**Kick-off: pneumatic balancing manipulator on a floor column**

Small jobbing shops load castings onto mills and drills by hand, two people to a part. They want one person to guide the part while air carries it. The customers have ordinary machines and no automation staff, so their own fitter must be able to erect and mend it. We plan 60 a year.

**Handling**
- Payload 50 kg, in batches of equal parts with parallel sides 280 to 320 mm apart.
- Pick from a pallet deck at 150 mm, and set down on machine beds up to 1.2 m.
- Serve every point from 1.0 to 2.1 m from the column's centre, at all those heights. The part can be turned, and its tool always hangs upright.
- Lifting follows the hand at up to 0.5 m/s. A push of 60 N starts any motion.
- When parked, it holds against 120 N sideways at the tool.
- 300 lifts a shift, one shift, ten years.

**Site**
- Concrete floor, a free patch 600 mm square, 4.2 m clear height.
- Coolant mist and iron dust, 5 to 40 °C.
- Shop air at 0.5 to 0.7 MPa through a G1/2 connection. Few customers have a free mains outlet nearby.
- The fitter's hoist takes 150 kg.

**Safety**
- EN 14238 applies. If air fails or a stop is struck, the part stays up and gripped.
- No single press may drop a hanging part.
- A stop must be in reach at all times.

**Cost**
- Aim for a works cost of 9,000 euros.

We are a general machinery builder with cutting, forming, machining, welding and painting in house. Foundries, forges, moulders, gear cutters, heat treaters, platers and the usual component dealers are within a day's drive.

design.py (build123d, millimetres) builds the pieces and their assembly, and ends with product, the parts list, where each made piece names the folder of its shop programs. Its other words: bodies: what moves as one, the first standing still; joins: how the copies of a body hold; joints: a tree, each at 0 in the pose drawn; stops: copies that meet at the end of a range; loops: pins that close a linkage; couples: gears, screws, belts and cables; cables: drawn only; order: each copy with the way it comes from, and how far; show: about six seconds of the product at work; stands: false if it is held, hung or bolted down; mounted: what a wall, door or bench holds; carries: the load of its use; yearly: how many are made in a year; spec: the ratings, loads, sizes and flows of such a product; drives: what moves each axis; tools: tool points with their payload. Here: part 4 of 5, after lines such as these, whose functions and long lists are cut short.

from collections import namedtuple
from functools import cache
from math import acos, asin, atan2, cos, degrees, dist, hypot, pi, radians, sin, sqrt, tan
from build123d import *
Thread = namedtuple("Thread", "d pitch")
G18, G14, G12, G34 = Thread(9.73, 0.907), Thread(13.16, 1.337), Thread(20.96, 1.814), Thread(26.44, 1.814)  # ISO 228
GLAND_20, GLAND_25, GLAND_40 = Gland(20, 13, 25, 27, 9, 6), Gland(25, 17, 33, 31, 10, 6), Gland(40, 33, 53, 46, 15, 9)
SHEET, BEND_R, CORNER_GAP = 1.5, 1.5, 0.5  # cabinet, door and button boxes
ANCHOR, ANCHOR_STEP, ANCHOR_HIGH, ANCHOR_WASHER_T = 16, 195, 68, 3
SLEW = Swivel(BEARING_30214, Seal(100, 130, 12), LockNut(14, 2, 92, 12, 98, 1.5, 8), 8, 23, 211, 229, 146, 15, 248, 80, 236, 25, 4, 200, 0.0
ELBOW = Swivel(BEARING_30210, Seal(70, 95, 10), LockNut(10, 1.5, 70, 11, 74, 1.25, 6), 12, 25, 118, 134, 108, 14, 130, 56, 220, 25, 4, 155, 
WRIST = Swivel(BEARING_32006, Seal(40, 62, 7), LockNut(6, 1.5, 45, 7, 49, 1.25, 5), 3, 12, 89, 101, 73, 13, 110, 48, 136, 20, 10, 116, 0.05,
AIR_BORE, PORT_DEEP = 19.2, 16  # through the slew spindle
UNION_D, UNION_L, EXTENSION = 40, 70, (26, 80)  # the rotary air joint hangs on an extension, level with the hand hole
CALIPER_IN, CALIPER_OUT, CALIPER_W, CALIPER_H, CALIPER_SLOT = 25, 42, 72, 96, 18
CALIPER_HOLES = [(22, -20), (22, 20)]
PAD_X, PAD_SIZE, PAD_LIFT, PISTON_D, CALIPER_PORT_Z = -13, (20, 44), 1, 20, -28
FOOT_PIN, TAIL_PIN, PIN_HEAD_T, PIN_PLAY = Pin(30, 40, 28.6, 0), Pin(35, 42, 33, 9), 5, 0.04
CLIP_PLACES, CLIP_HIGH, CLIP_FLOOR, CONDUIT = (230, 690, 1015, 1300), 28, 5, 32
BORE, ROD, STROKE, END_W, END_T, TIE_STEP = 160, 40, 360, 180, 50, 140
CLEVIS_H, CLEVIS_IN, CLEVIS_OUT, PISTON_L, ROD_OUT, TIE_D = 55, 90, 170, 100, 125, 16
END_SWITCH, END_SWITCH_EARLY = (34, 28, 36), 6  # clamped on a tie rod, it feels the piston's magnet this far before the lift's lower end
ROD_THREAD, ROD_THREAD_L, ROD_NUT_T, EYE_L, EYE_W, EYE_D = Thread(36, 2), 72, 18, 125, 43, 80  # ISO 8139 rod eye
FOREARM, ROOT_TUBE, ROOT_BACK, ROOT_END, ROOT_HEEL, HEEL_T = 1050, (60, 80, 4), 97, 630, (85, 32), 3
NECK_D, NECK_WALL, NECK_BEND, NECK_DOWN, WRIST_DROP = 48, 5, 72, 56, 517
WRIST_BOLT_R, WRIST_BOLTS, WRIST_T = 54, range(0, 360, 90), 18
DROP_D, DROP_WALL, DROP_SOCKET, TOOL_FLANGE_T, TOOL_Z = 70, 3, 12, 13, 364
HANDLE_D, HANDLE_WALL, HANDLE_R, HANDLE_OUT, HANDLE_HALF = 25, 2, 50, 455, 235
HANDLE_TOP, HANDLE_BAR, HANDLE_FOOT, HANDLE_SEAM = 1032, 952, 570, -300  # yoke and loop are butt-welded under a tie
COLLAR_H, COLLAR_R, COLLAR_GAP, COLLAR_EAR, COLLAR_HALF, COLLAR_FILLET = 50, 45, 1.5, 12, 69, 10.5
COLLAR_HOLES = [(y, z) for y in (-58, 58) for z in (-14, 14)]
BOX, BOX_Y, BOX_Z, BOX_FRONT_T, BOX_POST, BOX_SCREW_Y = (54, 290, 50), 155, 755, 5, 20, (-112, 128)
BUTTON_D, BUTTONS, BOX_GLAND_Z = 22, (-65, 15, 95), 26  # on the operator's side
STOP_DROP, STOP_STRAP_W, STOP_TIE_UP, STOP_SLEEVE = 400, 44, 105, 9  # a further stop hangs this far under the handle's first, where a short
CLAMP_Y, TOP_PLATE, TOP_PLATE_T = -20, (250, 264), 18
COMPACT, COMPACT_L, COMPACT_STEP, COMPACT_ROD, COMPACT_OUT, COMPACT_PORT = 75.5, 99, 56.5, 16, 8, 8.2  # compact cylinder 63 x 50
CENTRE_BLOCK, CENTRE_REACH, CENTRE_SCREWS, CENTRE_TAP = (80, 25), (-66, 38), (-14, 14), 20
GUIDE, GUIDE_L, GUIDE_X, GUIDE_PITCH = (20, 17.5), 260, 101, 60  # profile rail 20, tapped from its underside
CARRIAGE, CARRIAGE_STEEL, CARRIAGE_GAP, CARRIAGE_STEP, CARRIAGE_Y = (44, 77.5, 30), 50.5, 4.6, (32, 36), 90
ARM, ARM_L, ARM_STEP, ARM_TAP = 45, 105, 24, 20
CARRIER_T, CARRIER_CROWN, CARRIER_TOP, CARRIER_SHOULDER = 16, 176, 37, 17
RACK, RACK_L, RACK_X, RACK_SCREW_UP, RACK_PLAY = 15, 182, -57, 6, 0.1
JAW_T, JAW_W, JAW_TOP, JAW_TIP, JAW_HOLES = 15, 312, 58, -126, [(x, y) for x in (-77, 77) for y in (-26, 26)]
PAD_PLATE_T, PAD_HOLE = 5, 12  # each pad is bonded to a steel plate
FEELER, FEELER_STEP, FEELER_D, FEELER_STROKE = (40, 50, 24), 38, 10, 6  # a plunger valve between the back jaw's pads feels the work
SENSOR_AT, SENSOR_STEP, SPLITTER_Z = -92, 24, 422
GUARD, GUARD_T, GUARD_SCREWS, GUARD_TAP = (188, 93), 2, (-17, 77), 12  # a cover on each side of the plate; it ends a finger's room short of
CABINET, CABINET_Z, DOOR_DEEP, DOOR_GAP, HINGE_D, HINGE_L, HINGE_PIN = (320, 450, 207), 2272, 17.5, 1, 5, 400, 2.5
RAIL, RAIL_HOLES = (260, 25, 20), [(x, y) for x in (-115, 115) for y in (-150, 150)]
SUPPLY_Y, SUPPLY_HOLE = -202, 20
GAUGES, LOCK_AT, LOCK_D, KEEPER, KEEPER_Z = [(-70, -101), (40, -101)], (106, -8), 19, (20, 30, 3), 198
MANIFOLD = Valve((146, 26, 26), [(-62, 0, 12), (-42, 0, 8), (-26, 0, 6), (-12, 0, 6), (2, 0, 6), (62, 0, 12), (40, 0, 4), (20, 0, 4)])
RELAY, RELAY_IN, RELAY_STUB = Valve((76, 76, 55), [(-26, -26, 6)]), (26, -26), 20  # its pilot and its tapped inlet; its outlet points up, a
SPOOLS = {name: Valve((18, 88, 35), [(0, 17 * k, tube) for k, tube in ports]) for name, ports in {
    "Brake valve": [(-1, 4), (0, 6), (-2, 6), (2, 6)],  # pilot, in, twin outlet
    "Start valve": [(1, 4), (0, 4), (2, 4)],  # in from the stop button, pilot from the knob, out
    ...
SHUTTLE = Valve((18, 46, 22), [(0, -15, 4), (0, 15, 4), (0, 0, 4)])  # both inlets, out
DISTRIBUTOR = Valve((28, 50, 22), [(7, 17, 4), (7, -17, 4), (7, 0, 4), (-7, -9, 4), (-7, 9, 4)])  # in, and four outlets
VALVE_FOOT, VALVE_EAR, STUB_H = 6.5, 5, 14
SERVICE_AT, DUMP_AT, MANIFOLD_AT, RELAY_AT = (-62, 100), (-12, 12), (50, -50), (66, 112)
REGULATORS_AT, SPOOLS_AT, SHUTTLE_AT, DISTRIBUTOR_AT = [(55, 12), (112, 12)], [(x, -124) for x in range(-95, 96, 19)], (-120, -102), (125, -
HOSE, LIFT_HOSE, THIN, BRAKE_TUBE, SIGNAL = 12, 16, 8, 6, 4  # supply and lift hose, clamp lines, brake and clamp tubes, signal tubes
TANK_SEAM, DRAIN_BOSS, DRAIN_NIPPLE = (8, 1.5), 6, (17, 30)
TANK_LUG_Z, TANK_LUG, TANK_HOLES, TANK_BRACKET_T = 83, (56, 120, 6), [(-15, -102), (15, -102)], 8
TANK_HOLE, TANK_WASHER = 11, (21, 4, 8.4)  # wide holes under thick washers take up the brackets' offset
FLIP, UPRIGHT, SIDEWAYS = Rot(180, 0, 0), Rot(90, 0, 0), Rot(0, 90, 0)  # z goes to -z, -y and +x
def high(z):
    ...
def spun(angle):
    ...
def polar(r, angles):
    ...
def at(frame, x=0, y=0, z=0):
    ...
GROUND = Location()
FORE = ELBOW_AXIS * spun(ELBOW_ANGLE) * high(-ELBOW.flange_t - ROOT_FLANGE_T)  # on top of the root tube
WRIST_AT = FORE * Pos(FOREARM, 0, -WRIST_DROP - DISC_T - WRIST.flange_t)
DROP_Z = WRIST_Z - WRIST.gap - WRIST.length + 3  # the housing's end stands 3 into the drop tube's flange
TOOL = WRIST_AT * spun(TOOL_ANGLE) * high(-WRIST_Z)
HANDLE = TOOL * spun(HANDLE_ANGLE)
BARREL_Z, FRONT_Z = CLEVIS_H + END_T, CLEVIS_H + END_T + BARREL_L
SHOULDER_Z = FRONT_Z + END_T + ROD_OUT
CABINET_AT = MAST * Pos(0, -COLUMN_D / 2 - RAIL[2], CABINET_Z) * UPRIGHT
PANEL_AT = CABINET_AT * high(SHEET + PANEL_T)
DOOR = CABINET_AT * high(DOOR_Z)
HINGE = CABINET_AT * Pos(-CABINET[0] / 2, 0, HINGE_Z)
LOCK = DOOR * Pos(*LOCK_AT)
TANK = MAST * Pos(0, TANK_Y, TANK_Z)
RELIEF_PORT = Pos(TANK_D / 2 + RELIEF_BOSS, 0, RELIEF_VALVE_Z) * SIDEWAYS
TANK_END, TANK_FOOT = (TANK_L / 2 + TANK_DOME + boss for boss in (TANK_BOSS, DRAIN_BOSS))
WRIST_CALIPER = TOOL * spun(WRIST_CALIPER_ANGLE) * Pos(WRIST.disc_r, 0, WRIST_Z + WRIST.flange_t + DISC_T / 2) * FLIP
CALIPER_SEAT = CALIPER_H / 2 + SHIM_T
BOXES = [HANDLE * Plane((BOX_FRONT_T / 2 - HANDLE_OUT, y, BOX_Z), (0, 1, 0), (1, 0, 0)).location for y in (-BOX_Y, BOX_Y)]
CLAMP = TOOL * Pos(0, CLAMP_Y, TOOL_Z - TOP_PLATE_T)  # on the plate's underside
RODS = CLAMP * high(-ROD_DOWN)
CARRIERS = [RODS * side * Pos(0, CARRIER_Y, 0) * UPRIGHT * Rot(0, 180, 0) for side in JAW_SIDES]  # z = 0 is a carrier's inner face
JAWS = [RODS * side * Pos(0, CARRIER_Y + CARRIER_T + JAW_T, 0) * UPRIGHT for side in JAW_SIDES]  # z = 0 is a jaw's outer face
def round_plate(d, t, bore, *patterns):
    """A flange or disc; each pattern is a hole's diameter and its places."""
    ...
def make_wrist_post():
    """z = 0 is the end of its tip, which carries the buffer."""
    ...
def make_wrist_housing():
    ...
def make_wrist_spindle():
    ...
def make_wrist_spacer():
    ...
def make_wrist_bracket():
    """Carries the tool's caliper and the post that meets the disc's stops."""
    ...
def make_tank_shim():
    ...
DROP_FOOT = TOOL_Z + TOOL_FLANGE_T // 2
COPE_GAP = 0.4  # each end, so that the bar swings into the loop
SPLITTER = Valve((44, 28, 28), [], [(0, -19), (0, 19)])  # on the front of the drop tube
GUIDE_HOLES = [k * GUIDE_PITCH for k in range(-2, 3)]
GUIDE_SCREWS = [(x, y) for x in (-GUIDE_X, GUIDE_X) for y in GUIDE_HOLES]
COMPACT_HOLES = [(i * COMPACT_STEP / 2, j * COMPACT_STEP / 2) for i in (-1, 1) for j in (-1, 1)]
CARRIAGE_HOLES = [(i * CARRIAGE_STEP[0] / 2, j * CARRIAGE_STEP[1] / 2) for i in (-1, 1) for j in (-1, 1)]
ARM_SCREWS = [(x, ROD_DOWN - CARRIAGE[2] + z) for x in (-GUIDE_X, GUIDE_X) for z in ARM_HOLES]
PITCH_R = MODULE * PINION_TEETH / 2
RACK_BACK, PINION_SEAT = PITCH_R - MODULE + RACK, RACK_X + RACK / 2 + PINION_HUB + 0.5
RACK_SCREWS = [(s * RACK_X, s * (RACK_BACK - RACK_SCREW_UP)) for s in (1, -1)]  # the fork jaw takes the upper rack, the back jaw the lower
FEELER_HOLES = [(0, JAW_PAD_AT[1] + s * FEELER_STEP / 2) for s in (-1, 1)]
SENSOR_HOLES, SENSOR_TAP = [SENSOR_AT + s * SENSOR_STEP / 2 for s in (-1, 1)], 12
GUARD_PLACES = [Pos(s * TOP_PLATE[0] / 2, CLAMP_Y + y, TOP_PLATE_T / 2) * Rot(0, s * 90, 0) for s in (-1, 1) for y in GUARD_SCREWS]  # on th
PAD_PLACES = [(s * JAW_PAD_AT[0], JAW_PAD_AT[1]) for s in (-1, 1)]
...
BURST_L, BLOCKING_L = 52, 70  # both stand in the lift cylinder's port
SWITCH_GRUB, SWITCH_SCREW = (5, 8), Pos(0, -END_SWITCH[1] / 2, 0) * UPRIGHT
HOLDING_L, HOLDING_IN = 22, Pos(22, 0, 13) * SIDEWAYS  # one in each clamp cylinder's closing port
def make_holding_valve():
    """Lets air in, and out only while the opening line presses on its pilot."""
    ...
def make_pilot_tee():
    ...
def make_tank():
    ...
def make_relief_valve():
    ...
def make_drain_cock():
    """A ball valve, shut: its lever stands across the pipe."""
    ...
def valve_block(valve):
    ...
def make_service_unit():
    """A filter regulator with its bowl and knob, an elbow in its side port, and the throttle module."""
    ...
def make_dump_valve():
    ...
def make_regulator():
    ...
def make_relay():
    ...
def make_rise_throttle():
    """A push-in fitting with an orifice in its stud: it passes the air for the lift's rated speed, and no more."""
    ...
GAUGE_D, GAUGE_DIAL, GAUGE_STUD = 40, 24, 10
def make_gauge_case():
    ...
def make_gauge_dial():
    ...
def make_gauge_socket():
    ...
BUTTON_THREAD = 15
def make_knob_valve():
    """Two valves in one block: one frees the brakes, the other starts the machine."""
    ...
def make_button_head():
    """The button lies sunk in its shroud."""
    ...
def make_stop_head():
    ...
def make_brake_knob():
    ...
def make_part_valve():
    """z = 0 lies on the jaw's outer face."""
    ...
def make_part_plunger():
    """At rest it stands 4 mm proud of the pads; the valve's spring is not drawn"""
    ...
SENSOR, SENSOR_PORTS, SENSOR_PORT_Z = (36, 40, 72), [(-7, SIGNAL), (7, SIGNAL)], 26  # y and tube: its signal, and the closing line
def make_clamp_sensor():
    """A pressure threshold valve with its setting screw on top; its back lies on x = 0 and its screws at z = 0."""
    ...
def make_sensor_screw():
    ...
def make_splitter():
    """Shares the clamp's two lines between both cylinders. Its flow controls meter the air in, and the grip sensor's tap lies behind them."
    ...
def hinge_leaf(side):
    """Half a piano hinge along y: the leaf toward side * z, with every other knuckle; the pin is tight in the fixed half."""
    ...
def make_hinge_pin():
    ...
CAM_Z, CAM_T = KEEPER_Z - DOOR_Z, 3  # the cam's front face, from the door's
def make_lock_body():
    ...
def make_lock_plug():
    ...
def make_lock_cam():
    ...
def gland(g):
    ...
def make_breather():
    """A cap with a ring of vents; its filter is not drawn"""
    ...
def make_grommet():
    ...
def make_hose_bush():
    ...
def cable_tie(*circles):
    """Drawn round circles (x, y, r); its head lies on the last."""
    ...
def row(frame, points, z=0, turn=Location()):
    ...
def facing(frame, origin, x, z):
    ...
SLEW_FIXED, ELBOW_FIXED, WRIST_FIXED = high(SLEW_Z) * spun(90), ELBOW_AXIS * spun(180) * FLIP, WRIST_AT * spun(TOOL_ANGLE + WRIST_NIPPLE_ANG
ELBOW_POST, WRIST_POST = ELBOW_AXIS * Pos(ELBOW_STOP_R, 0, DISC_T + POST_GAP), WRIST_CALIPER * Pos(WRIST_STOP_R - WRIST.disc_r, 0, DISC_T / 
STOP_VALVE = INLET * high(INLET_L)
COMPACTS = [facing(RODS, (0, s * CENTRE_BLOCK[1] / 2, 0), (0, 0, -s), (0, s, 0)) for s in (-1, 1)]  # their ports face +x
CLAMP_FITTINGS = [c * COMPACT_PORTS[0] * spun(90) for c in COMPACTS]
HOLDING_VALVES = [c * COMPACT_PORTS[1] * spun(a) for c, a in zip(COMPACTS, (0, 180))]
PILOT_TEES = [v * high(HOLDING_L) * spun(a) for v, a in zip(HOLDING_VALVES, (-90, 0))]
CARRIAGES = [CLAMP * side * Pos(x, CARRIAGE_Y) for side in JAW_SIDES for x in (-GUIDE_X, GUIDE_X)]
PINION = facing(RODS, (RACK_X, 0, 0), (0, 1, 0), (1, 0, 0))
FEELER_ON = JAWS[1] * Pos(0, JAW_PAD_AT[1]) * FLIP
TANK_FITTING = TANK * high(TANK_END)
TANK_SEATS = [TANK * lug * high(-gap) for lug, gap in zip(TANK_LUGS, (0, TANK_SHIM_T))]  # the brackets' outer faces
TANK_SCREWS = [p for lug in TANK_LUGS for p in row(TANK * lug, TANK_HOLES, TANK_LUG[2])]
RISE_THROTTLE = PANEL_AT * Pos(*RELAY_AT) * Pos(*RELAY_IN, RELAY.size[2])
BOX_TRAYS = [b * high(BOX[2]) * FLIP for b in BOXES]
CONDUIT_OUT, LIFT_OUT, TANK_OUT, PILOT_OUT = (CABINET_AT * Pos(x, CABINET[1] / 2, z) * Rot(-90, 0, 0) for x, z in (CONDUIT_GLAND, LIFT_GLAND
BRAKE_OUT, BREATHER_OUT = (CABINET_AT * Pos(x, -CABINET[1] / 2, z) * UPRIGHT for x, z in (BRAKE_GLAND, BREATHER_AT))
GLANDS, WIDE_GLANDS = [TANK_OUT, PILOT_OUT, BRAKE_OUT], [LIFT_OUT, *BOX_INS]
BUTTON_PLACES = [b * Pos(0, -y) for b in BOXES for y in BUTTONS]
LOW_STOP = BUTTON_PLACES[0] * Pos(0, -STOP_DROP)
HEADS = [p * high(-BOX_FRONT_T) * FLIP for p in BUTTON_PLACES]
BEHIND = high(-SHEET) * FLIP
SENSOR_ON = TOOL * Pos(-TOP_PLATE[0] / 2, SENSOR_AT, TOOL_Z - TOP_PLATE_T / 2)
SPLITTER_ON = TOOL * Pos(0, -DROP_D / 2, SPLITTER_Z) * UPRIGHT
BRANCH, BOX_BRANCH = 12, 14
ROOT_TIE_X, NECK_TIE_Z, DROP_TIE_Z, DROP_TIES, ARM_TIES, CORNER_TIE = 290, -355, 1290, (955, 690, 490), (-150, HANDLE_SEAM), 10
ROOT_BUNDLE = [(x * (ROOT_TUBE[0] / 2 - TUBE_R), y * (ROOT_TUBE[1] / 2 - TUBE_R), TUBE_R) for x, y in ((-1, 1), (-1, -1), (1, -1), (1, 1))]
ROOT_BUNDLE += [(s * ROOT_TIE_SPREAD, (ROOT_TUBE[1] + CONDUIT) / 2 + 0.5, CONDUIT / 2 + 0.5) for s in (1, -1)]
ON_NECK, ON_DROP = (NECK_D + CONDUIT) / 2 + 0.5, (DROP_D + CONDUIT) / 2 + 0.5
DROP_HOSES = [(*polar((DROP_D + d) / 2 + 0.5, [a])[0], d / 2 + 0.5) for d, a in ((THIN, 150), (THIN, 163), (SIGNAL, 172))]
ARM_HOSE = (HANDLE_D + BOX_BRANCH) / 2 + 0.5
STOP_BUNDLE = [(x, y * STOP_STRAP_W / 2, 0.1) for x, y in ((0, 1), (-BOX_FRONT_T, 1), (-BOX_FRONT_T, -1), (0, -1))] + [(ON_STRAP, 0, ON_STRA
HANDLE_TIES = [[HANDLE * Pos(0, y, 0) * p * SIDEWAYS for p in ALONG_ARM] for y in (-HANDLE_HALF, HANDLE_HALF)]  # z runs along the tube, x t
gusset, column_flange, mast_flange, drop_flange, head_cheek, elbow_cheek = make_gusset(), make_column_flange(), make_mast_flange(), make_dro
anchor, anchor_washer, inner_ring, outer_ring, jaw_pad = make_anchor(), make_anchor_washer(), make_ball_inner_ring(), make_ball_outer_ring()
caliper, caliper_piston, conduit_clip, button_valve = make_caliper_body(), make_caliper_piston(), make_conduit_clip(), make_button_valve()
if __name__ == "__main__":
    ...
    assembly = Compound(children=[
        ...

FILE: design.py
        WRIST_AT * make_wrist_spindle(),  # Wrist spindle-1
        WRIST_FIXED * make_wrist_housing(),  # Wrist housing-1
        *[WRIST_AT * p * taper_cup(WRIST.bearing) for p in bearing_places(WRIST)],  # Wrist cup
        *[WRIST_AT * p * taper_cone(WRIST.bearing) for p in bearing_places(WRIST)],  # Wrist cone
        WRIST_AT * high(-WRIST.gap) * FLIP * shaft_seal(WRIST.seal),  # Wrist seal-1
        WRIST_AT * high(-(WRIST.near + WRIST.far) / 2) * make_wrist_spacer(),  # Wrist spacer-1
        WRIST_AT * high(-WRIST.far) * FLIP * tab_washer(WRIST),  # Wrist tab washer-1
        WRIST_AT * high(-WRIST.far - WRIST.nut.washer_t) * FLIP * lock_nut(WRIST),  # Wrist lock nut-1
        WRIST_CALIPER * Pos(-WRIST.disc_r, 0, CALIPER_SEAT) * make_wrist_bracket(),  # Wrist bracket-1
        WRIST_POST * make_wrist_post(),  # Wrist post-1
        WRIST_POST * make_wrist_buffer(),  # Wrist buffer-1

        *[TOOL * high(DROP_Z) * side * high(-WRIST_T) * drop_flange for side in (FLIP, GROUND)],  # Drop flange
        *[p * screw("ISO4017", 10, 50) for p in row(TOOL, polar(WRIST_BOLT_R, WRIST_BOLTS), DROP_Z - WRIST_T, FLIP)],  # Drop bolt
        *[p * nylon_nut(10) for p in row(TOOL, polar(WRIST_BOLT_R, WRIST_BOLTS), DROP_Z + WRIST_T)],  # Drop nut
        TOOL * high(DROP_FOOT) * make_drop_tube(),  # Drop tube-1
        TOOL * high(TOOL_Z + TOOL_FLANGE_T) * FLIP * make_tool_flange(),  # Tool flange-1
        *[HANDLE * high(HANDLE_TOP) * spun(a) * make_collar_half() for a in (180, 0)],  # Collar half
        *[HANDLE * Pos(COLLAR_GAP + COLLAR_EAR, y, HANDLE_TOP + z) * SIDEWAYS * screw("ISO4762", 8, 40) for y, z in COLLAR_HOLES],  # Collar bolt
        *[HANDLE * Pos(-COLLAR_GAP - COLLAR_EAR, y, HANDLE_TOP + z) * SIDEWAYS * FLIP * nylon_nut(8) for y, z in COLLAR_HOLES],  # Collar nut
        HANDLE * make_handle_loop(),  # Handle loop-1
        HANDLE * make_handle_yoke(),  # Handle yoke-1
        HANDLE * Pos(-HANDLE_OUT, -COPE_GAP, HANDLE_BAR) * spun(90) * make_handle_bar(),  # Handle bar-1
        *[p * high(-BOX_FRONT_T) * make_box_front() for p in BOXES],  # Box front
        LOW_STOP * high(-BOX_FRONT_T) * make_stop_strap(),  # Stop strap-1
        facing(LOW_STOP, (0, STOP_TIE_UP, 0), (0, 0, 1), (0, 1, 0)) * cable_tie(*STOP_BUNDLE),  # Stop tie-1
        *[b * Pos(0, -y) * make_box_spacer() for b in BOXES for y in BOX_SCREW_Y],  # Box spacer
        *[p * make_button_box() for p in BOX_TRAYS],  # Button box
        *[b * Pos(0, -y, BOX[2]) * screw("ISO4762", 4, 55) for b in BOXES for y in BOX_SCREW_Y],  # Box screw
        *[p * button_valve for p in BUTTON_PLACES[:3] + BUTTON_PLACES[4:] + [LOW_STOP]],  # Button valve
        BUTTON_PLACES[3] * make_knob_valve(),  # Knob valve-1
        *[p * make_stop_head() for p in (HEADS[0], STOP_VALVE * high(STOP_BLOCK[2]), LOW_STOP * high(-BOX_FRONT_T) * FLIP)],  # Stop head
        HEADS[3] * make_brake_knob(),  # Brake knob-1
        *[p * make_button_head() for p in HEADS[1:3] + HEADS[4:]],  # Button head

        TOOL * high(TOOL_Z - TOP_PLATE_T) * make_clamp_plate(),  # Clamp plate-1
        *[p * screw("ISO4762", 10, 30) for p in row(TOOL, polar(WRIST_BOLT_R, WRIST_BOLTS), TOOL_Z + TOOL_FLANGE_T)],  # Tool screw
        RODS * UPRIGHT * make_centre_block(),  # Centre block-1
        *[p * screw("ISO4762", 8, 35) for p in row(CLAMP, [(x, 0) for x in CENTRE_SCREWS], TOP_PLATE_T)],  # Clamp screw
        *[p * make_clamp_cylinder() for p in COMPACTS],  # Clamp cylinder
        *[p * make_clamp_rod() for p in CARRIERS],  # Clamp rod
        *[p * screw("ISO4762", 6, 110) for c in COMPACTS for p in row(c, COMPACT_HOLES, COMPACT_L)],  # Cylinder screw
        *[p * push_in(G18, BRAKE_TUBE, True) for p in CLAMP_FITTINGS],  # Clamp fitting
        *[p * make_holding_valve() for p in HOLDING_VALVES],  # Holding valve
        *[p * make_pilot_tee() for p in PILOT_TEES],  # Pilot tee
        *[p * make_guide_rail() for p in row(CLAMP, [(-GUIDE_X, 0), (GUIDE_X, 0)])],  # Guide rail
        *[p * screw("ISO4762", 6, 25) for p in row(CLAMP, GUIDE_SCREWS, TOP_PLATE_T)],  # Rail screw
        *[p * make_carriage() for p in CARRIAGES],  # Carriage
        *[p * high(-CARRIAGE[2]) * make_slide_arm() for p in CARRIAGES],  # Slide arm
        *[p * screw("ISO4762", 5, 50) for c in CARRIAGES for p in row(c, CARRIAGE_HOLES, -CARRIAGE[2] - ARM, FLIP)],  # Carriage screw
        *[p * make_carrier_plate() for p in CARRIERS],  # Carrier plate
        *[p * screw("ISO10642", 8, 30) for c in CARRIERS for p in row(c, ARM_SCREWS, CARRIER_T)],  # Arm screw
        *[p * high(CARRIER_T) * screw("ISO10642", 10, 30) for p in CARRIERS],  # Rod screw
        *[PINION * spun(a) * Pos(0, PITCH_R) * make_rack() for a in (0, 180)],  # Rack
        *[c * Pos(x, y, CARRIER_T) * screw("ISO10642", 6, 25) for c, (x, y) in zip(CARRIERS, RACK_SCREWS)],  # Rack screw
        PINION * make_pinion(),  # Pinion-1
        PINION * high(PINION_SEAT - RACK_X) * FLIP * make_pinion_screw(),  # Pinion screw-1
        JAWS[0] * make_fork_jaw(),  # Fork jaw-1
        JAWS[1] * make_back_jaw(),  # Back jaw-1
        *[p * screw("ISO4762", 10, 30) for j in JAWS for p in row(j, JAW_HOLES, 0, FLIP)],  # Jaw screw
        *[p * make_pad_plate() for j in JAWS for p in row(j, PAD_PLACES, JAW_T)],  # Pad plate
        *[p * jaw_pad for j in JAWS for p in row(j, PAD_PLACES, JAW_T + PAD_PLATE_T)],  # Jaw pad
        *[p * screw("ISO10642", 5, 12) for j in JAWS for p in row(j, PAD_HOLES, JAW_T + PAD_PLATE_T)],  # Pad screw
        FEELER_ON * make_part_valve(),  # Part valve-1
        FEELER_ON * make_part_plunger(),  # Part plunger-1
        *[p * screw("ISO4762", 4, 35) for p in row(JAWS[1], FEELER_HOLES, -FEELER[2], FLIP)],  # Part valve screw
        SENSOR_ON * make_clamp_sensor(),  # Grip sensor-1
        SENSOR_ON * Pos(-SENSOR[0] / 2, 0, SENSOR[2] / 2 + 4) * make_sensor_screw(),  # Grip sensor knob-1
        *[SENSOR_ON * Pos(-SENSOR[0], y - SENSOR_AT, 0) * SIDEWAYS * FLIP * screw("ISO4762", 4, 45) for y in SENSOR_HOLES],  # Sensor screw
        facing(CLAMP, (-TOP_PLATE[0] / 2 - GUARD_T, 0, TOP_PLATE_T), (0, 1, 0), (1, 0, 0)) * make_notched_guard(),  # Notched guard-1
        facing(CLAMP, (TOP_PLATE[0] / 2, 0, TOP_PLATE_T), (0, 1, 0), (1, 0, 0)) * make_clamp_guard(),  # Clamp guard-1
        *[TOOL * high(TOOL_Z - TOP_PLATE_T) * p * high(GUARD_T) * screw("ISO4762", 6, 12) for p in GUARD_PLACES],  # Guard screw
        SPLITTER_ON * make_splitter(),  # Flow splitter-1
        *[p * screw("ISO4762", 4, 12) for p in row(SPLITTER_ON, SPLITTER.ears, VALVE_FOOT)],  # Splitter screw

        CABINET_AT * make_cabinet(),  # Cabinet-1
        CABINET_AT * Pos(CABINET[0] / 2 - SHEET, LOCK_AT[1], KEEPER_Z) * make_keeper(),  # Keeper-1
        CABINET_AT * high(SHEET) * make_valve_panel(),  # Valve panel-1
        *[p * screw("ISO4762", 8, 20) for p in row(PANEL_AT, RAIL_HOLES)],  # Cabinet screw
        PANEL_AT * Pos(*SERVICE_AT) * make_service_unit(),  # Service unit-1
        PANEL_AT * Pos(*DUMP_AT) * make_dump_valve(),  # Dump valve-1
        PANEL_AT * Pos(*MANIFOLD_AT) * valve_block(MANIFOLD),  # Manifold-1
        PANEL_AT * Pos(*RELAY_AT) * make_relay(),  # Relay valve-1
        RISE_THROTTLE * make_rise_throttle(),  # Rise throttle-1
        *[p * make_regulator() for p in row(PANEL_AT, REGULATORS_AT)],  # Regulator
        PANEL_AT * Pos(*SPOOLS_AT[0]) * valve_block(SPOOLS["Brake valve"]),  # Brake valve-1
        PANEL_AT * Pos(*SPOOLS_AT[1]) * valve_block(SPOOLS["Start valve"]),  # Start valve-1
        PANEL_AT * Pos(*SPOOLS_AT[2]) * valve_block(SPOOLS["Two-hand valve"]),  # Two-hand valve-1
        PANEL_AT * Pos(*SPOOLS_AT[3]) * valve_block(SPOOLS["Grip valve"]),  # Grip valve-1
        PANEL_AT * Pos(*SPOOLS_AT[4]) * valve_block(SPOOLS["Dwell timer"]),  # Dwell timer-1
        PANEL_AT * Pos(*SPOOLS_AT[5]) * valve_block(SPOOLS["Sense valve"]),  # Sense valve-1
        PANEL_AT * Pos(*SPOOLS_AT[6]) * valve_block(SPOOLS["Interlock valve"]),  # Interlock valve-1
        PANEL_AT * Pos(*SPOOLS_AT[7]) * valve_block(SPOOLS["Lowering valve"]),  # Lowering valve-1
        PANEL_AT * Pos(*SPOOLS_AT[8]) * valve_block(SPOOLS["Pilot valve"]),  # Pilot valve-1
        PANEL_AT * Pos(*SPOOLS_AT[9]) * valve_block(SPOOLS["Load latch"]),  # Load latch-1
        PANEL_AT * Pos(*SPOOLS_AT[10]) * valve_block(SPOOLS["Selector valve"]),  # Selector valve-1
        PANEL_AT * Pos(*SHUTTLE_AT) * valve_block(SHUTTLE),  # Shuttle valve-1
        PANEL_AT * Pos(*DISTRIBUTOR_AT) * valve_block(DISTRIBUTOR),  # Signal distributor-1
        *[p * screw("ISO4762", 4, 12) for p in row(PANEL_AT, VALVE_SCREWS, VALVE_FOOT)],  # Valve screw
        CABINET_AT * Pos(0, SUPPLY_Y) * make_grommet(),  # Grommet-1
        CABINET_AT * Pos(0, SUPPLY_Y, -RAIL[2]) * make_hose_bush(),  # Hose bush-1
        CONDUIT_OUT * gland(GLAND_40),  # Conduit gland-1
        CONDUIT_OUT * BEHIND * hex_nut(GLAND_40.d, 50, GLAND_40.nut),  # Conduit gland nut-1
        *[p * gland(GLAND_20) for p in GLANDS],  # Gland
        *[p * BEHIND * hex_nut(GLAND_20.d, 26, GLAND_20.nut) for p in GLANDS],  # Gland nut
        *[p * gland(GLAND_25) for p in WIDE_GLANDS],  # Wide gland
        BREATHER_OUT * make_breather(),  # Breather-1
        *[p * BEHIND * hex_nut(GLAND_25.d, 32, GLAND_25.nut) for p in (*WIDE_GLANDS, BREATHER_OUT)],  # Wide gland nut
        HINGE * hinge_leaf(-1),  # Hinge leaf-1
        HINGE * hinge_leaf(1),  # Door leaf-1
        HINGE * Rot(-90, 0, 0) * make_hinge_pin(),  # Hinge pin-1
        DOOR * FLIP * make_door(),  # Door-1
        *[p * make_gauge_case() for p in row(DOOR, GAUGES)],  # Gauge
        *[p * make_gauge_dial() for p in row(DOOR, GAUGES, GAUGE_DIAL)],  # Gauge dial
        *[p * make_gauge_socket() for p in row(DOOR, GAUGES, 0, BEHIND)],  # Gauge socket
        LOCK * make_lock_body(),  # Lock body-1
        LOCK * make_lock_plug(),  # Lock plug-1
        LOCK * BEHIND * hex_nut(LOCK_D, 22, 3),  # Lock nut-1
        LOCK * high(CAM_Z - CAM_T) * make_lock_cam(),  # Lock cam-1
        LOCK * high(CAM_Z - CAM_T) * FLIP * screw("ISO7380", 5, 10),  # Cam screw-1

        TANK * make_tank(),  # Tank-1
        TANK_SEATS[1] * Pos(0, TANK_HOLES[0][1]) * make_tank_shim(),  # Tank shim-1
        *[p * round_plate(*TANK_WASHER) for p in TANK_SCREWS],  # Tank washer
        *[p * high(TANK_WASHER[1]) * screw("ISO4762", 8, 30) for p in TANK_SCREWS],  # Tank screw
        TANK_FITTING * push_in(G12, HOSE, True),  # Tank fitting-1
        TANK * RELIEF_PORT * make_relief_valve(),  # Relief valve-1
        TANK * FLIP * high(TANK_FOOT) * extension(G14, *DRAIN_NIPPLE, STUD_L),  # Drain nipple-1
        TANK * high(-TANK_FOOT - DRAIN_NIPPLE[1]) * FLIP * make_drain_cock(),  # Drain cock-1

        facing(FORE, (ROOT_TIE_X, 0, -ROOT_TUBE[1] / 2), (0, 1, 0), (1, 0, 0)) * cable_tie(*ROOT_BUNDLE),  # Root tie-1
        FORE * Pos(FOREARM, 0, NECK_TIE_Z) * cable_tie((0, 0, NECK_D / 2), (ON_NECK, 0, CONDUIT / 2 + 0.5)),  # Neck tie-1
        TOOL * high(DROP_TIE_Z) * spun(190) * cable_tie((0, 0, DROP_D / 2), (ON_DROP, 0, CONDUIT / 2 + 0.5)),  # Conduit tie-1
        *[TOOL * high(z) * cable_tie((0, 0, DROP_D / 2), *DROP_HOSES[:2]) for z in DROP_TIES],  # Drop tie
        *[p * cable_tie((0, 0, HANDLE_D / 2 + 0.1), (ARM_HOSE, 0, BOX_BRANCH / 2 + 0.5)) for arm in HANDLE_TIES for p in arm],  # Handle tie
    ])


# ================================================================ the pieces
YELLOW, BEIGE, BLACK, BRIGHT, ANODISED = "#f2a60e paint", "#c3bea6 paint", "blackened steel", "zinc steel", "#b1ad9a anodised aluminium"
S235, S355, C45, CAST, DC01, AL = "mild steel S235", "structural steel S355", "steel C45", "alloy steel 42CrMo4", "steel DC01", "aluminium 6061-T6"
MADE = {
    (S235, YELLOW): ["Base plate", "Column", "Gusset", "Column flange", "Disc ring", "Mast", "Mast flange", "Cylinder lug", "Cabinet rail", "Tank bracket", "Caliper block",
                     "Head cheek", "Head roof", "Elbow cheek", "Elbow floor", "Elbow deck", "Nose plate", "Elbow lid", "Root flange", "Root cap", "Heel plate", "End plate", "Root gusset",
                     "Forearm tube", "Forearm rib", "Forearm flange", "Wrist bracket", "Drop flange", "Drop tube", "Tool flange", "Hand-hole cover", "Handle loop", "Handle yoke", "Handle bar", "Box front", "Stop strap"],
    (S355, YELLOW): ["Slew housing", "Foot plate", "Upper tube", "Lower tube", "Link boss", "Tail plate", "Elbow housing", "Root tube", "Wrist housing",
                     "Elbow post", "Wrist post", "Collar half"],
    (S355, BLACK): ["Elbow disc", "Wrist disc", "Elbow dog"],
    (S355, BRIGHT): ["Slew disc"],
    (S235, BRIGHT): ["Slew cover", "Box spacer", "Eye spacer", "Pad plate", "Caliper shim", "Tank shim"],
    (CAST, BLACK): ["Slew spindle", "Elbow spindle"],  # cast in one piece with their flanges, quenched and tempered (EN 10293), turned, and checked for cracks
    (C45, BLACK): ["Wrist spindle", "Pivot pin", "Pivot cap", "Fixed cap", "Pivot spacer", "Centre block", "Slew spacer", "Elbow spacer", "Wrist spacer"],
    (C45, BRIGHT): ["Foot pin", "Tail pin"],
    (DC01, YELLOW): ["Button box"],
    (DC01, BEIGE): ["Cabinet", "Door", "Keeper"],
    (AL, ANODISED): ["Clamp plate", "Clamp guard", "Notched guard", "Slide arm", "Carrier plate", "Fork jaw", "Back jaw", "Valve panel"],
    ("rubber NBR", "#8a6c34 rubber"): ["Jaw pad"],
}
# Nuts lock themselves; screws in tapped holes go in with thread locker
STANDARD = {
    "Column bolt": "ISO4017 M14x60", "Column nut": "ISO7040 M14", "Foot bolt": "ISO4017 M12x65", "Foot nut": "ISO7040 M12", "Head bolt": "ISO4017 M12x65", "Head nut": "ISO7040 M12",
    "Disc screw": "ISO4762 M8x16", "Stop nut": "ISO7040 M8", "Cover screw": "ISO4762 M4x10", "Rotary joint screw": "ISO4017 M8x65", "Block screw": "ISO4762 M8x70",
    "Caliper screw": "ISO4762 M8x30", "Cap screw": "ISO10642 M10x25", "Fixed cap screw": "ISO10642 M6x16", "Clip screw": "ISO7380 M5x12", "Lid screw": "ISO7380 M5x12",
    "Set screw": "ISO4026 M8x16", "Hand-hole screw": "ISO7380 M4x8", "Stop screw": "ISO4762 M8x20", "Elbow disc screw": "ISO10642 M8x20", "Dog screw": "ISO10642 M10x35",
    "Elbow stud": "ROD M10x70", "Elbow nut": "ISO7040 M10", "Wrist screw": "ISO4762 M10x40", "Drop bolt": "ISO4017 M10x50", "Drop nut": "ISO7040 M10",
    "Collar bolt": "ISO4762 M8x40", "Collar nut": "ISO7040 M8", "Box screw": "ISO4762 M4x55", "Tool screw": "ISO4762 M10x30", "Clamp screw": "ISO4762 M8x35",
    "Cylinder screw": "ISO4762 M6x110", "Rail screw": "ISO4762 M6x25", "Carriage screw": "ISO4762 M5x50", "Arm screw": "ISO10642 M8x30", "Rod screw": "ISO10642 M10x30",
    "Rack screw": "ISO10642 M6x25", "Jaw screw": "ISO4762 M10x30", "Pad screw": "ISO10642 M5x12", "Part valve screw": "ISO4762 M4x35", "Sensor screw": "ISO4762 M4x45",
    "Splitter screw": "ISO4762 M4x12", "Cabinet screw": "ISO4762 M8x20", "Valve screw": "ISO4762 M4x12", "Cam screw": "ISO7380 M5x10", "Tank screw": "ISO4762 M8x30",
    "Guard screw": "ISO4762 M6x12", "End switch screw": "ISO4026 M5x8",
}
M5, M6, M8, M10, M22 = Thread(5, 0.8), Thread(6, 1), Thread(8, 1.25), Thread(10, 1.5), Thread(BUTTON_D, 1)


def thread(t, length, frame=GROUND, male=False):
    """From the frame's origin toward its -z."""
    return {"male": male, "d": t.d, "pitch": t.pitch, "from": at(frame), "to": at(frame, z=-length)}


def stud(t, length=STUD_L, frame=GROUND):
    return thread(t, length, frame, True)


def bought(name, material, finish, grams, *threads, **more):
    return {"bought": name, "material": material, "finish": finish, "grams": grams, **({"threads": list(threads)} if threads else {}), **more}


def swivel_parts(name, s, nut_grams):
    b, n = s.bearing, s.nut
    bearing = f"taper roller bearing {b.name}, {b.bore} x {b.od} x {b.t}"
    return {
        f"{name} cup": bought(bearing, "bearing steel 100Cr6", "ground steel", b.grams[0]),
        f"{name} cone": bought(bearing, "bearing steel 100Cr6", "ground steel", b.grams[1]),
        f"{name} seal": bought(f"rotary shaft seal {s.seal.d} x {s.seal.od} x {s.seal.w}, type A, nbr", "rubber", "black rubber", s.seal.d),
        f"{name} lock nut": bought(f"lock nut KM{n.size}, M{b.bore} x {n.pitch}", "steel", BLACK, nut_grams, thread(Thread(b.bore, n.pitch), n.t, FLIP)),
        f"{name} tab washer": bought(f"tab washer MB{n.size}", "steel", "bare steel", nut_grams // 8),
    }


UNION_UNIT = "rotary air joint G1/2, one passage, 10 bar"
CALIPER_UNIT = "spring-applied floating disc brake caliper for a 6 mm disc, 3000 N, freed from 4 bar by a 60 mm air cylinder through a 3:1 wedge"
LIFT_UNIT = "ISO 15552 tie-rod air cylinder 160 x 360, rod 45 longer, long magnetic piston, cushioned at both ends, low-friction seals, bushed rear clevis, 9420 N pull at 5 bar"
CLAMP_UNIT, BALL_UNIT = "double-acting compact air cylinder, bore 63, stroke 50, rod tapped M10, through-bolted", "deep groove ball bearing 6207-2RS C3, 35 x 72 x 17"
GUIDE_UNIT, FEELER_UNIT = "profile rail 20, 260 long, tapped from below, with two carriages of 17.8 kN", "3/2 plunger air valve, normally shut, spring return, 4 mm tube"
LOCK_UNIT, GAUGE_UNIT = "cabinet cam lock 19 x 27 with key", "chromed panel manometer 40, 0 to 10 bar, stud G1/8"
SENSOR_UNIT, NYLON, ALU = "pneumatic pressure threshold valve, 1 to 8 bar", ("pa66", "black plastic"), ("aluminium", "anodised aluminium")
BOUGHT = {
    "Anchor": bought("bonded anchor rod M16 x 190", "steel", BRIGHT, 100, stud(Thread(ANCHOR, 2), ANCHOR_HIGH - 12, FLIP)),
    "Anchor washer": {"bought": "ISO7089 M16", "finish": BRIGHT},
    "Anchor nut": {"bought": "ISO4032 M16", "finish": BRIGHT},
    "Air inlet": bought("wall fitting G1/2, female outside, 12 mm push-in socket inside", "brass", "nickel", 70, stud(G12, 10), thread(G12, 12, high(INLET_L))),
    "Shut-off valve": bought("ball valve G1/2, male to female, venting, lever for a padlock, 15 bar", "brass", "nickel", 230, stud(G12), thread(G12, 12, high(SHUT_OFF_L))),
    "Stop valve": bought("3/2 air valve G1/2 for a 22 mm head, pilot-assisted, normally open, silenced exhaust, 10 bar", *ALU, 480,
                         stud(G12), thread(G12, 12, STOP_INLET), thread(M22, BUTTON_THREAD + 2, high(STOP_BLOCK[2]))),
    "Non-return valve": bought("non-return valve G1/2, female to male, 15 bar", "brass", "nickel", 120, stud(G12), thread(G12, 12, high(CHECK_L))),
    "Coupling plug": bought("quick-coupling plug G1/2", "brass", "nickel", 45, stud(G12)),
    "Grease nipple": bought("cone-head lubricating nipple DIN 71412 A, M6 x 1", "zinc steel", BRIGHT, 3.1, stud(M6, 5.5)),
    "Elbow buffer": bought("polyurethane spring tube 63 x 17, 90 Shore A, cut to 12", "rubber", "black rubber", 42),
    "Wrist buffer": bought("polyurethane spring tube 20 x 8.5, 90 Shore A, cut to 12", "rubber", "black rubber", 4),
    "Rotary joint extension": bought("pipe extension G1/2 x 80, male to female, hexagon socket", "brass", "brass", 260, stud(G12, 12), thread(G12, 14, high(EXTENSION[1]))),
    **swivel_parts("Slew", SLEW, 230), **swivel_parts("Elbow", ELBOW, 140), **swivel_parts("Wrist", WRIST, 43),
    "Rotary joint rotor": bought(UNION_UNIT, "steel", "nickel", 110, stud(G12, 12, FLIP)),
    "Rotary joint body": bought(UNION_UNIT, "brass", "brass", 450, thread(G12, 12, high(-UNION_L) * FLIP)),
    "Supply fitting": bought("push-in fitting G1/2, 12 mm tube, straight, 10 bar", "brass", "nickel", 45, stud(G12)),
    "Tank fitting": bought("push-in elbow G1/2, 12 mm tube, 10 bar", "pbt", "black plastic", 60, stud(G12)),
    "Caliper fitting": bought("push-in elbow G1/4, 6 mm tube, all metal, 10 bar", "brass", "black paint", 45, stud(G14)),
    "Clamp fitting": bought("tall swivel elbow for 6 mm tube, push-in, G1/8 stud, 10 bar", "pbt", "black plastic", 12, stud(G18, SMALL_STUD_L)),
    "Holding valve": bought("piloted check valve G1/8, swivelling, 6 mm tube, pilot M5, 10 bar", *ALU, 22, stud(G18, SMALL_STUD_L), thread(M5, 5, high(HOLDING_L))),
    "Pilot tee": bought("push-in fitting M5 with two 6 mm sockets, swivelling, 10 bar", "pbt", "black plastic", 9, stud(M5, 4)),
    "Caliper": bought(CALIPER_UNIT, *ALU, 1400, thread(G14, 11, Pos(CALIPER_OUT, 0, CALIPER_PORT_Z) * SIDEWAYS), *[thread(M8, 22, p) for side in (GROUND, FLIP) for p in row(side, CALIPER_HOLES, CALIPER_H / 2)]),
    "Caliper piston": bought(CALIPER_UNIT, "steel", "dark grey paint", 110),
    "Pivot outer ring": bought(BALL_UNIT, "bearing steel 100Cr6", "ground steel", 205),
    "Pivot inner ring": bought(BALL_UNIT, "bearing steel 100Cr6", "ground steel", 85),
    "Conduit clip": bought("conduit clip for 32 mm corrugated conduit", *NYLON, 18),
    "Cylinder body": bought(LIFT_UNIT, "aluminium", "black paint", 11400, *[thread(G34, 16, Pos(END_W / 2, 0, z) * SIDEWAYS) for z in (BARREL_Z - END_T / 2, FRONT_Z + END_T / 2)]),
    "Cylinder barrel": bought(LIFT_UNIT, *ALU, 3250),
    "Cylinder rod": bought(LIFT_UNIT, "chromed steel C45", "chrome", 8450, stud(ROD_THREAD, ROD_THREAD_L, high(SHOULDER_Z) * FLIP)),

    "Rod nut": bought("thin nut ISO 8675 M36 x 2", "steel", BRIGHT, 220, thread(ROD_THREAD, ROD_NUT_T, FLIP)),
    "Rod eye": bought("spherical rod eye ISO 8139 M36 x 2, bore 35", "steel", BRIGHT, 1600, thread(ROD_THREAD, ROD_THREAD_L - ROD_NUT_T + 3, FLIP)),
    "Hose-burst valve": bought("air fuse G3/4, shuts at 950 l/min, resets by itself, with two taps, 10 bar", "aluminium", "black paint", 110, stud(G34), thread(G34, 12, high(BURST_L))),
    "Blocking valve": bought("2/2 blocking valve G3/4, normally shut, 16 mm tube, open from 4 bar through a 2 s pilot throttle, 10 bar", "aluminium", "black paint", 190, stud(G34)),
    "Overspeed valve": bought("air fuse G3/4, shuts at 170 l/min into the open, free the other way, resets by itself, 10 bar", "aluminium", "black paint", 100, stud(G34), thread(G34, 12, high(BURST_L))),
    "End switch": bought("pneumatic cylinder switch, 3/2, normally open, worked by the piston's magnet, for a 16 mm tie rod, 4 mm tube", *ALU, 70, thread(M5, (END_SWITCH[1] - TIE_D) / 2, SWITCH_SCREW)),
    "Silencer": bought("sintered silencer G3/4", "sintered bronze", "bronze", 90, stud(G34)),
    **{f"{name} circlip": bought(f"retaining ring DIN 471 for a {pin.d} mm pin", "spring steel", "blackened spring steel", grams, flexible=True)
       for name, pin, grams in (("Foot", FOOT_PIN, 3.3), ("Tail", TAIL_PIN, 4))},
    "Button valve": bought("3/2 universal air valve block for 22 mm heads, 4 mm tube", *NYLON, 55, thread(M22, BUTTON_THREAD - BOX_FRONT_T + 2, FLIP)),
    "Knob valve": bought("twin 3/2 air valve block for 22 mm heads, 4 mm tube", *NYLON, 70, thread(M22, BUTTON_THREAD - BOX_FRONT_T + 2, FLIP)),
    "Button head": bought("push-button head 22 mm, shrouded, spring return", *NYLON, 16, stud(M22, BUTTON_THREAD)),
    "Stop head": bought("stop button head 22 mm, 40 mm mushroom, latching, twist release", "pa66", "#c0281e plastic", 30, stud(M22, BUTTON_THREAD)),
    "Brake knob": bought("selector head 22 mm, three positions, two maintained and one with spring return", *NYLON, 18, stud(M22, BUTTON_THREAD)),
    "Clamp cylinder": bought(CLAMP_UNIT, *ALU, 927, *[thread(G18, 7.5, p) for p in COMPACT_PORTS]),
    "Clamp rod": bought(CLAMP_UNIT, "stainless steel", "stainless steel", 137, thread(M10, 16)),
    "Guide rail": bought(GUIDE_UNIT, "bearing steel", "ground steel", 575, *[thread(M6, 10, Pos(0, y)) for y in GUIDE_HOLES]),
    "Carriage": bought(GUIDE_UNIT, "bearing steel", "ground steel", 300, *[thread(M5, 6, p) for p in row(GROUND, CARRIAGE_HOLES, -CARRIAGE[2], FLIP)]),
    "Rack": bought("rack, module 1.5, 15 x 15, cut to 182, one end tapped M6", C45, BLACK, 285, thread(M6, 14, RACK_END)),
    "Pinion": bought("spur gear, module 1.5, 20 teeth, 15 wide, bushed bore 12", C45, BLACK, 75),
    "Pinion screw": bought("shoulder screw 12 x 20, M10, ISO 7379, 12.9", "steel", BLACK, 43, stud(M10, 16)),
    "Part valve": bought(FEELER_UNIT, "aluminium", "black paint", 100),
    "Part plunger": bought(FEELER_UNIT, "acetal", "black plastic", 5),
    "Grip sensor": bought(SENSOR_UNIT, "aluminium", "black paint", 190, thread(M8, 8, Pos(-SENSOR[0] / 2, 0, SENSOR[2] / 2 + 4))),
    "Grip sensor knob": bought(SENSOR_UNIT, "steel", "nickel", 30, stud(M8, 7)),
    "Flow splitter": bought("two-line air distributor with meter-in flow controls, 8 mm to 6 mm tube", "pbt", "#2f6f9f plastic", 50),
    "Service unit": bought("reverse-flow filter regulator G1/2 with a branch module and a one-way throttle of 1.5 mm, 10 bar", *ALU, 1100),
    "Dump valve": bought("3/2 air valve G1/2, normally venting, open from a pilot of 3 bar, 10 bar", *ALU, 520),
    "Manifold": bought("air manifold with eight push-in ports, 10 bar", *ALU, 230),
    "Relay valve": bought("high-flow air relay, inlet G1/4, exhaust G1/2, pilot ratio 1:1, 10 bar", *ALU, 720, thread(G14, 12, Pos(*RELAY_IN, RELAY.size[2]))),
    "Rise throttle": bought("push-in fitting G1/4, 12 mm tube, with a fixed orifice of 3.8 mm, 10 bar", "brass", "nickel", 35, stud(G14)),
    "Regulator": bought("precision pressure regulator, 0.1 to 8 bar", "aluminium", "dark grey paint", 300),
    "Brake valve": bought("3/2 air valve, normally venting, single pilot, twin outlet, 10 bar", *ALU, 180),
    "Start valve": bought("self-holding 3/2 air valve: a pilot pulse opens it, its outlet holds it open, and it vents under 4 bar, 10 bar", *ALU, 140),
    "Grip valve": bought("5/3 air valve, double pilot, spring-centred, both outlets vented in the centre, 10 bar", *ALU, 180),
    "Dwell timer": bought("pneumatic on-delay timer, set to 1.5 s, three outlets, 10 bar", *ALU, 140),
    "Sense valve": bought("3/2 air valve, normally venting, open from a pilot of 1.5 bar, twin pilot port, 10 bar", *ALU, 140),
    "Load latch": bought("3/2 universal air valve, double pilot, detented, 10 bar", *ALU, 140),
    "Shuttle valve": bought("shuttle valve, 4 mm tube, 10 bar", *ALU, 45),
    "Signal distributor": bought("air distributor with five push-in ports, 4 mm tube, 10 bar", *ALU, 70),
    "Two-hand valve": bought("pneumatic two-hand control block, 10 bar", *ALU, 180),
    "Interlock valve": bought("5/2 air valve, switched by a pilot pressure set from 1 to 6 bar, spring return", *ALU, 180),
    "Lowering valve": bought("2/2 air valve, normally shut, single pilot and hand override, silenced outlet, 10 bar", *ALU, 180),
    "Pilot valve": bought("3/2 air valve, normally open, single pilot, 10 bar", *ALU, 180),
    "Selector valve": bought("3/2 universal air valve, double pilot, detented, the no-load pilot dominant, 10 bar", *ALU, 180),
    "Breather": bought("cabinet breather M25 x 1.5 with a filter, nylon", "pa66", "#d2d2cc plastic", 35, stud(Thread(GLAND_25.d, 1.5), GLAND_25.stub)),
    "Grommet": bought("open hose grommet, 15 mm bore, for 1.5 mm sheet", "rubber", "black rubber", 2),
    "Hose bush": bought("snap-in edge bush, 15 mm bore, for a 20 mm hole", *NYLON, 2),
    "Conduit gland": bought("cable gland M40 x 1.5, cable 22 to 32 mm, nylon", *NYLON, 60, stud(Thread(GLAND_40.d, 1.5), GLAND_40.stub)),
    "Conduit gland nut": bought("gland lock nut M40 x 1.5, nylon", *NYLON, 9, thread(Thread(GLAND_40.d, 1.5), GLAND_40.nut, FLIP)),
    "Gland": bought("cable gland M20 x 1.5, cable 7 to 13 mm, nylon", *NYLON, 10, stud(Thread(GLAND_20.d, 1.5), GLAND_20.stub)),
    "Gland nut": bought("gland lock nut M20 x 1.5, nylon", *NYLON, 2, thread(Thread(GLAND_20.d, 1.5), GLAND_20.nut, FLIP)),
    "Wide gland": bought("cable gland M25 x 1.5, cable 9 to 17 mm, nylon", *NYLON, 17, stud(Thread(GLAND_25.d, 1.5), GLAND_25.stub)),
    "Wide gland nut": bought("gland lock nut M25 x 1.5, nylon", *NYLON, 3, thread(Thread(GLAND_25.d, 1.5), GLAND_25.nut, FLIP)),
    "Hinge leaf": bought("frame leaf of a loose-pin piano hinge, 400 long, to weld on", S235, BEIGE, 55),
    "Door leaf": bought("door leaf of a loose-pin piano hinge, 400 long, to weld on", S235, BEIGE, 55),
    "Hinge pin": bought("headed hinge pin 2.5 x 400", "stainless steel 304", "stainless steel", 15),
    "Gauge": bought(GAUGE_UNIT, "steel", "chrome", 70, stud(G18, GAUGE_STUD)),
    "Gauge dial": bought(GAUGE_UNIT, "aluminium", "white paint", 1.5),
    "Gauge socket": bought("push-in fitting, female G1/8, 4 mm tube", "brass", "nickel", 16, thread(G18, GAUGE_STUD, FLIP)),
    "Lock body": bought(LOCK_UNIT, "zinc", "chrome", 110, stud(Thread(LOCK_D, 1), 14)),
    "Lock plug": bought(LOCK_UNIT, "brass", "nickel", 45, thread(M5, 12, high(CAM_Z - CAM_T) * FLIP)),
    "Lock nut": bought("hex lock nut M19x1", "brass", "nickel", 4, thread(Thread(LOCK_D, 1), 3, FLIP)),
    "Lock cam": bought("straight cam 46 for a cam lock", "steel", BRIGHT, 20),
    "Tank": bought("air receiver 6 litres, 10 bar, tested, with two lugs", "steel", YELLOW, 5600, thread(G12, 12, high(TANK_END)), thread(G14, 12, FLIP * high(TANK_FOOT)), thread(G14, 12, RELIEF_PORT)),
    "Tank washer": bought("thick washer DIN 7349 for M8, 8.4 x 21 x 4", "zinc steel", BRIGHT, 9.1),
    "Relief valve": bought("safety relief valve G1/4, set to 8 bar", "brass", "brass", 45, stud(G14)),
    "Drain nipple": bought("pipe extension G1/4 x 30, male to female, hexagon socket", "brass", "nickel", 40, stud(G14), thread(G14, STUD_L + 2, high(DRAIN_NIPPLE[1]))),
    "Drain cock": bought("ball valve G1/4, male to female, lever, 15 bar", "brass", "nickel", 130, stud(G14)),
    **{name: bought("cable tie 4.8 x 370, black nylon, 220 N", *NYLON, 2.4, flexible=True) for name in ("Root tie", "Neck tie", "Conduit tie", "Drop tie", "Handle tie", "Stop tie")},
}
PIECES = {
    **{name: {"folder": name.lower().replace(" ", "_").replace("-", "_"), "material": material, "finish": finish} for (material, finish), names in MADE.items() for name in names},
    **{name: {"bought": size, "finish": BLACK} for name, size in STANDARD.items()},
    **BOUGHT,
}
for name, s in (("Slew", SLEW), ("Elbow", ELBOW), ("Wrist", WRIST)):
    PIECES[f"{name} spindle"]["threads"] = [stud(Thread(s.bearing.bore, s.nut.pitch), s.end - s.far + 1, high(1 - s.far))]
PIECES["Slew spindle"]["threads"] += [thread(G12, PORT_DEEP, p) for p in (high(SLEW.flange_t + SLEW.pilot), high(-SLEW.end) * FLIP)]


def copies(*names):
    """"Gusset 1-4" stands for four copies, "Mast" for Mast-1."""
    found = []
    for name in names:
        piece, _, numbers = name.rpartition(" ") if name[-1].isdigit() else (name, "", "1")
        first, _, last = numbers.partition("-")
        found += [f"{piece}-{k}" for k in range(int(first), int(last or first) + 1)]
    return found


def joined(how, *sets):
    """In each set, every later name is joined to the first."""
    return [[other, copies(first)[0], how] for first, *rest in sets for other in copies(*rest)]


# ================================================================ bodies and joins
def pivot_parts(k):
    ends = f"{2 * k - 1}-{2 * k}"
    return [f"Pivot pin {k}", f"Pivot spacer {k}", f"Pivot inner ring {ends}", f"Fixed cap {k}", f"Fixed cap screw {3 * k - 2}-{3 * k}", f"Pivot cap {k}", f"Cap screw {ends}"]


def jaw_parts(k):
    two, four = f"{2 * k - 1}-{2 * k}", f"{4 * k - 3}-{4 * k}"
    return [*[f"{name} {k}" for name in ("Clamp rod", "Carrier plate", "Rod screw", "Rack", "Rack screw")], *[f"{name} {two}" for name in ("Carriage", "Slide arm", "Pad plate", "Jaw pad")],
            *[f"{name} {four}" for name in ("Arm screw", "Jaw screw", "Pad screw")], f"Carriage screw {8 * k - 7}-{8 * k}"]


PANEL_VALVES = ["Service unit", "Dump valve", "Manifold", "Relay valve", "Regulator 1-2", *SPOOLS, "Shuttle valve", "Signal distributor"]
PANEL_SCREWS = f"Valve screw 1-{len(VALVE_SCREWS)}"
BODIES = {
    "column": copies("Base plate"),
    "mast": copies("Mast", "Foot plate", "Mast flange 1-2", "Cylinder lug", "Cabinet rail 1-2", "Tank bracket 1-2", "Foot bolt 1-6", "Foot nut 1-6",
                   "Foot pin", "Foot circlip", "Set screw", "Hand-hole cover 2", "Hand-hole screw 5-8",
                   "Slew spindle", "Slew cone 1-2", "Slew spacer", "Slew tab washer", "Slew lock nut", "Rotary joint extension", "Rotary joint rotor", "Supply fitting 2",
                   "Head cheek 1-2", "Head roof", "Head bolt 1-10", "Head nut 1-10", *pivot_parts(1), *pivot_parts(3),
                   "Caliper 1", "Caliper fitting 1", "Caliper shim 1", "Caliper block", "Block screw 1-2", "Tank", "Tank shim", "Tank washer 1-4", "Tank screw 1-4", "Tank fitting", "Drain nipple", "Drain cock", "Relief valve",
                   "Cabinet", "Keeper", "Valve panel", "Cabinet screw 1-4", *PANEL_VALVES, PANEL_SCREWS, "Rise throttle", "Breather", "Wide gland nut 4",
                   "Grommet", "Hose bush", "Conduit gland", "Conduit gland nut", "Gland 1-3", "Gland nut 1-3", "Wide gland 1", "Wide gland nut 1", "Hinge leaf", "Hinge pin"),
    "upper link": copies("Upper tube", "Link boss 1-2", "Tail plate 1-2", "Pivot outer ring 1-4", "Conduit clip 1-4", "Clip screw 1-4", "Tail pin", "Tail circlip", "Eye spacer 1-2"),
    "lower link": copies("Lower tube", "Link boss 3-4", "Pivot outer ring 5-8"),
    "cylinder": copies("Cylinder body", "Cylinder barrel", "Hose-burst valve", "Blocking valve", "Overspeed valve", "Silencer", "End switch", "End switch screw"),
    "rod": copies("Cylinder rod", "Rod nut", "Rod eye"),
    "elbow bracket": copies("Elbow cheek 1-2", "Elbow floor", "Elbow deck", "Nose plate", "Elbow lid", "Lid screw 1-4", "Elbow post", "Elbow buffer", "Elbow housing", "Elbow cup 1-2", "Elbow seal",
                            "Grease nipple 2", *pivot_parts(2), *pivot_parts(4), "Caliper 2", "Caliper fitting 2", "Caliper shim 2", "Caliper screw 1-2"),
    "forearm": copies("Root tube", "Root flange", "Root cap", "Heel plate", "End plate", "Root gusset", "Forearm tube", "Forearm rib", "Forearm flange", "Elbow spindle", "Elbow cone 1-2",
                      "Elbow spacer", "Elbow tab washer", "Elbow lock nut", "Elbow disc", "Elbow disc screw 1-4", "Elbow dog", "Dog screw 1-2", "Elbow stud 1-8", "Elbow nut 1-8",
                      "Wrist disc", "Stop screw 1-2", "Stop nut 1-2", "Wrist screw 1-4", "Wrist spindle", "Wrist cone 1-2", "Wrist spacer", "Wrist tab washer", "Wrist lock nut",
                      "Conduit clip 5-6", "Clip screw 5-6", "Root tie", "Neck tie"),
    "tool": copies("Drop tube", "Wrist housing", "Wrist cup 1-2", "Wrist seal", "Grease nipple 3", "Wrist bracket", "Wrist post", "Wrist buffer", "Caliper 3", "Caliper fitting 3", "Caliper shim 3", "Caliper screw 3-4",
                   "Drop flange 1-2", "Drop bolt 1-4", "Drop nut 1-4", "Tool flange", "Collar half 1-2", "Collar bolt 1-4", "Collar nut 1-4", "Handle loop", "Handle yoke", "Handle bar",
                   "Box front 1-2", "Button box 1-2", "Box spacer 1-4", "Box screw 1-4", "Stop strap", "Stop tie", "Button valve 1-6", "Knob valve", "Button head 1-4", "Stop head", "Stop head 3", "Brake knob", "Wide gland 2-3", "Wide gland nut 2-3",
                   "Clamp plate", "Tool screw 1-4", "Centre block", "Clamp screw 1-2", "Clamp cylinder 1-2", "Cylinder screw 1-8", "Clamp fitting 1-2", "Holding valve 1-2", "Pilot tee 1-2",
                   "Guide rail 1-2", "Rail screw 1-10", "Pinion screw", "Grip sensor", "Grip sensor knob", "Sensor screw 1-2", "Clamp guard", "Notched guard", "Guard screw 1-4",
                   "Flow splitter", "Splitter screw 1-2", "Conduit tie", "Drop tie 1-3", "Handle tie 1-6"),
    "fork jaw": copies("Fork jaw", *jaw_parts(1)),
    "back jaw": copies("Back jaw", *jaw_parts(2), "Part valve", "Part valve screw 1-2"),
    "pinion": copies("Pinion"),
    "feeler": copies("Part plunger"),
    "slew pad": copies("Caliper piston 1"),
    "elbow pad": copies("Caliper piston 2"),
    "wrist pad": copies("Caliper piston 3"),
    "door": copies("Door", "Door leaf", "Gauge 1-2", "Gauge dial 1-2", "Gauge socket 1-2", "Lock body", "Lock nut"),
    "lock": copies("Lock plug", "Lock cam", "Cam screw"),
}
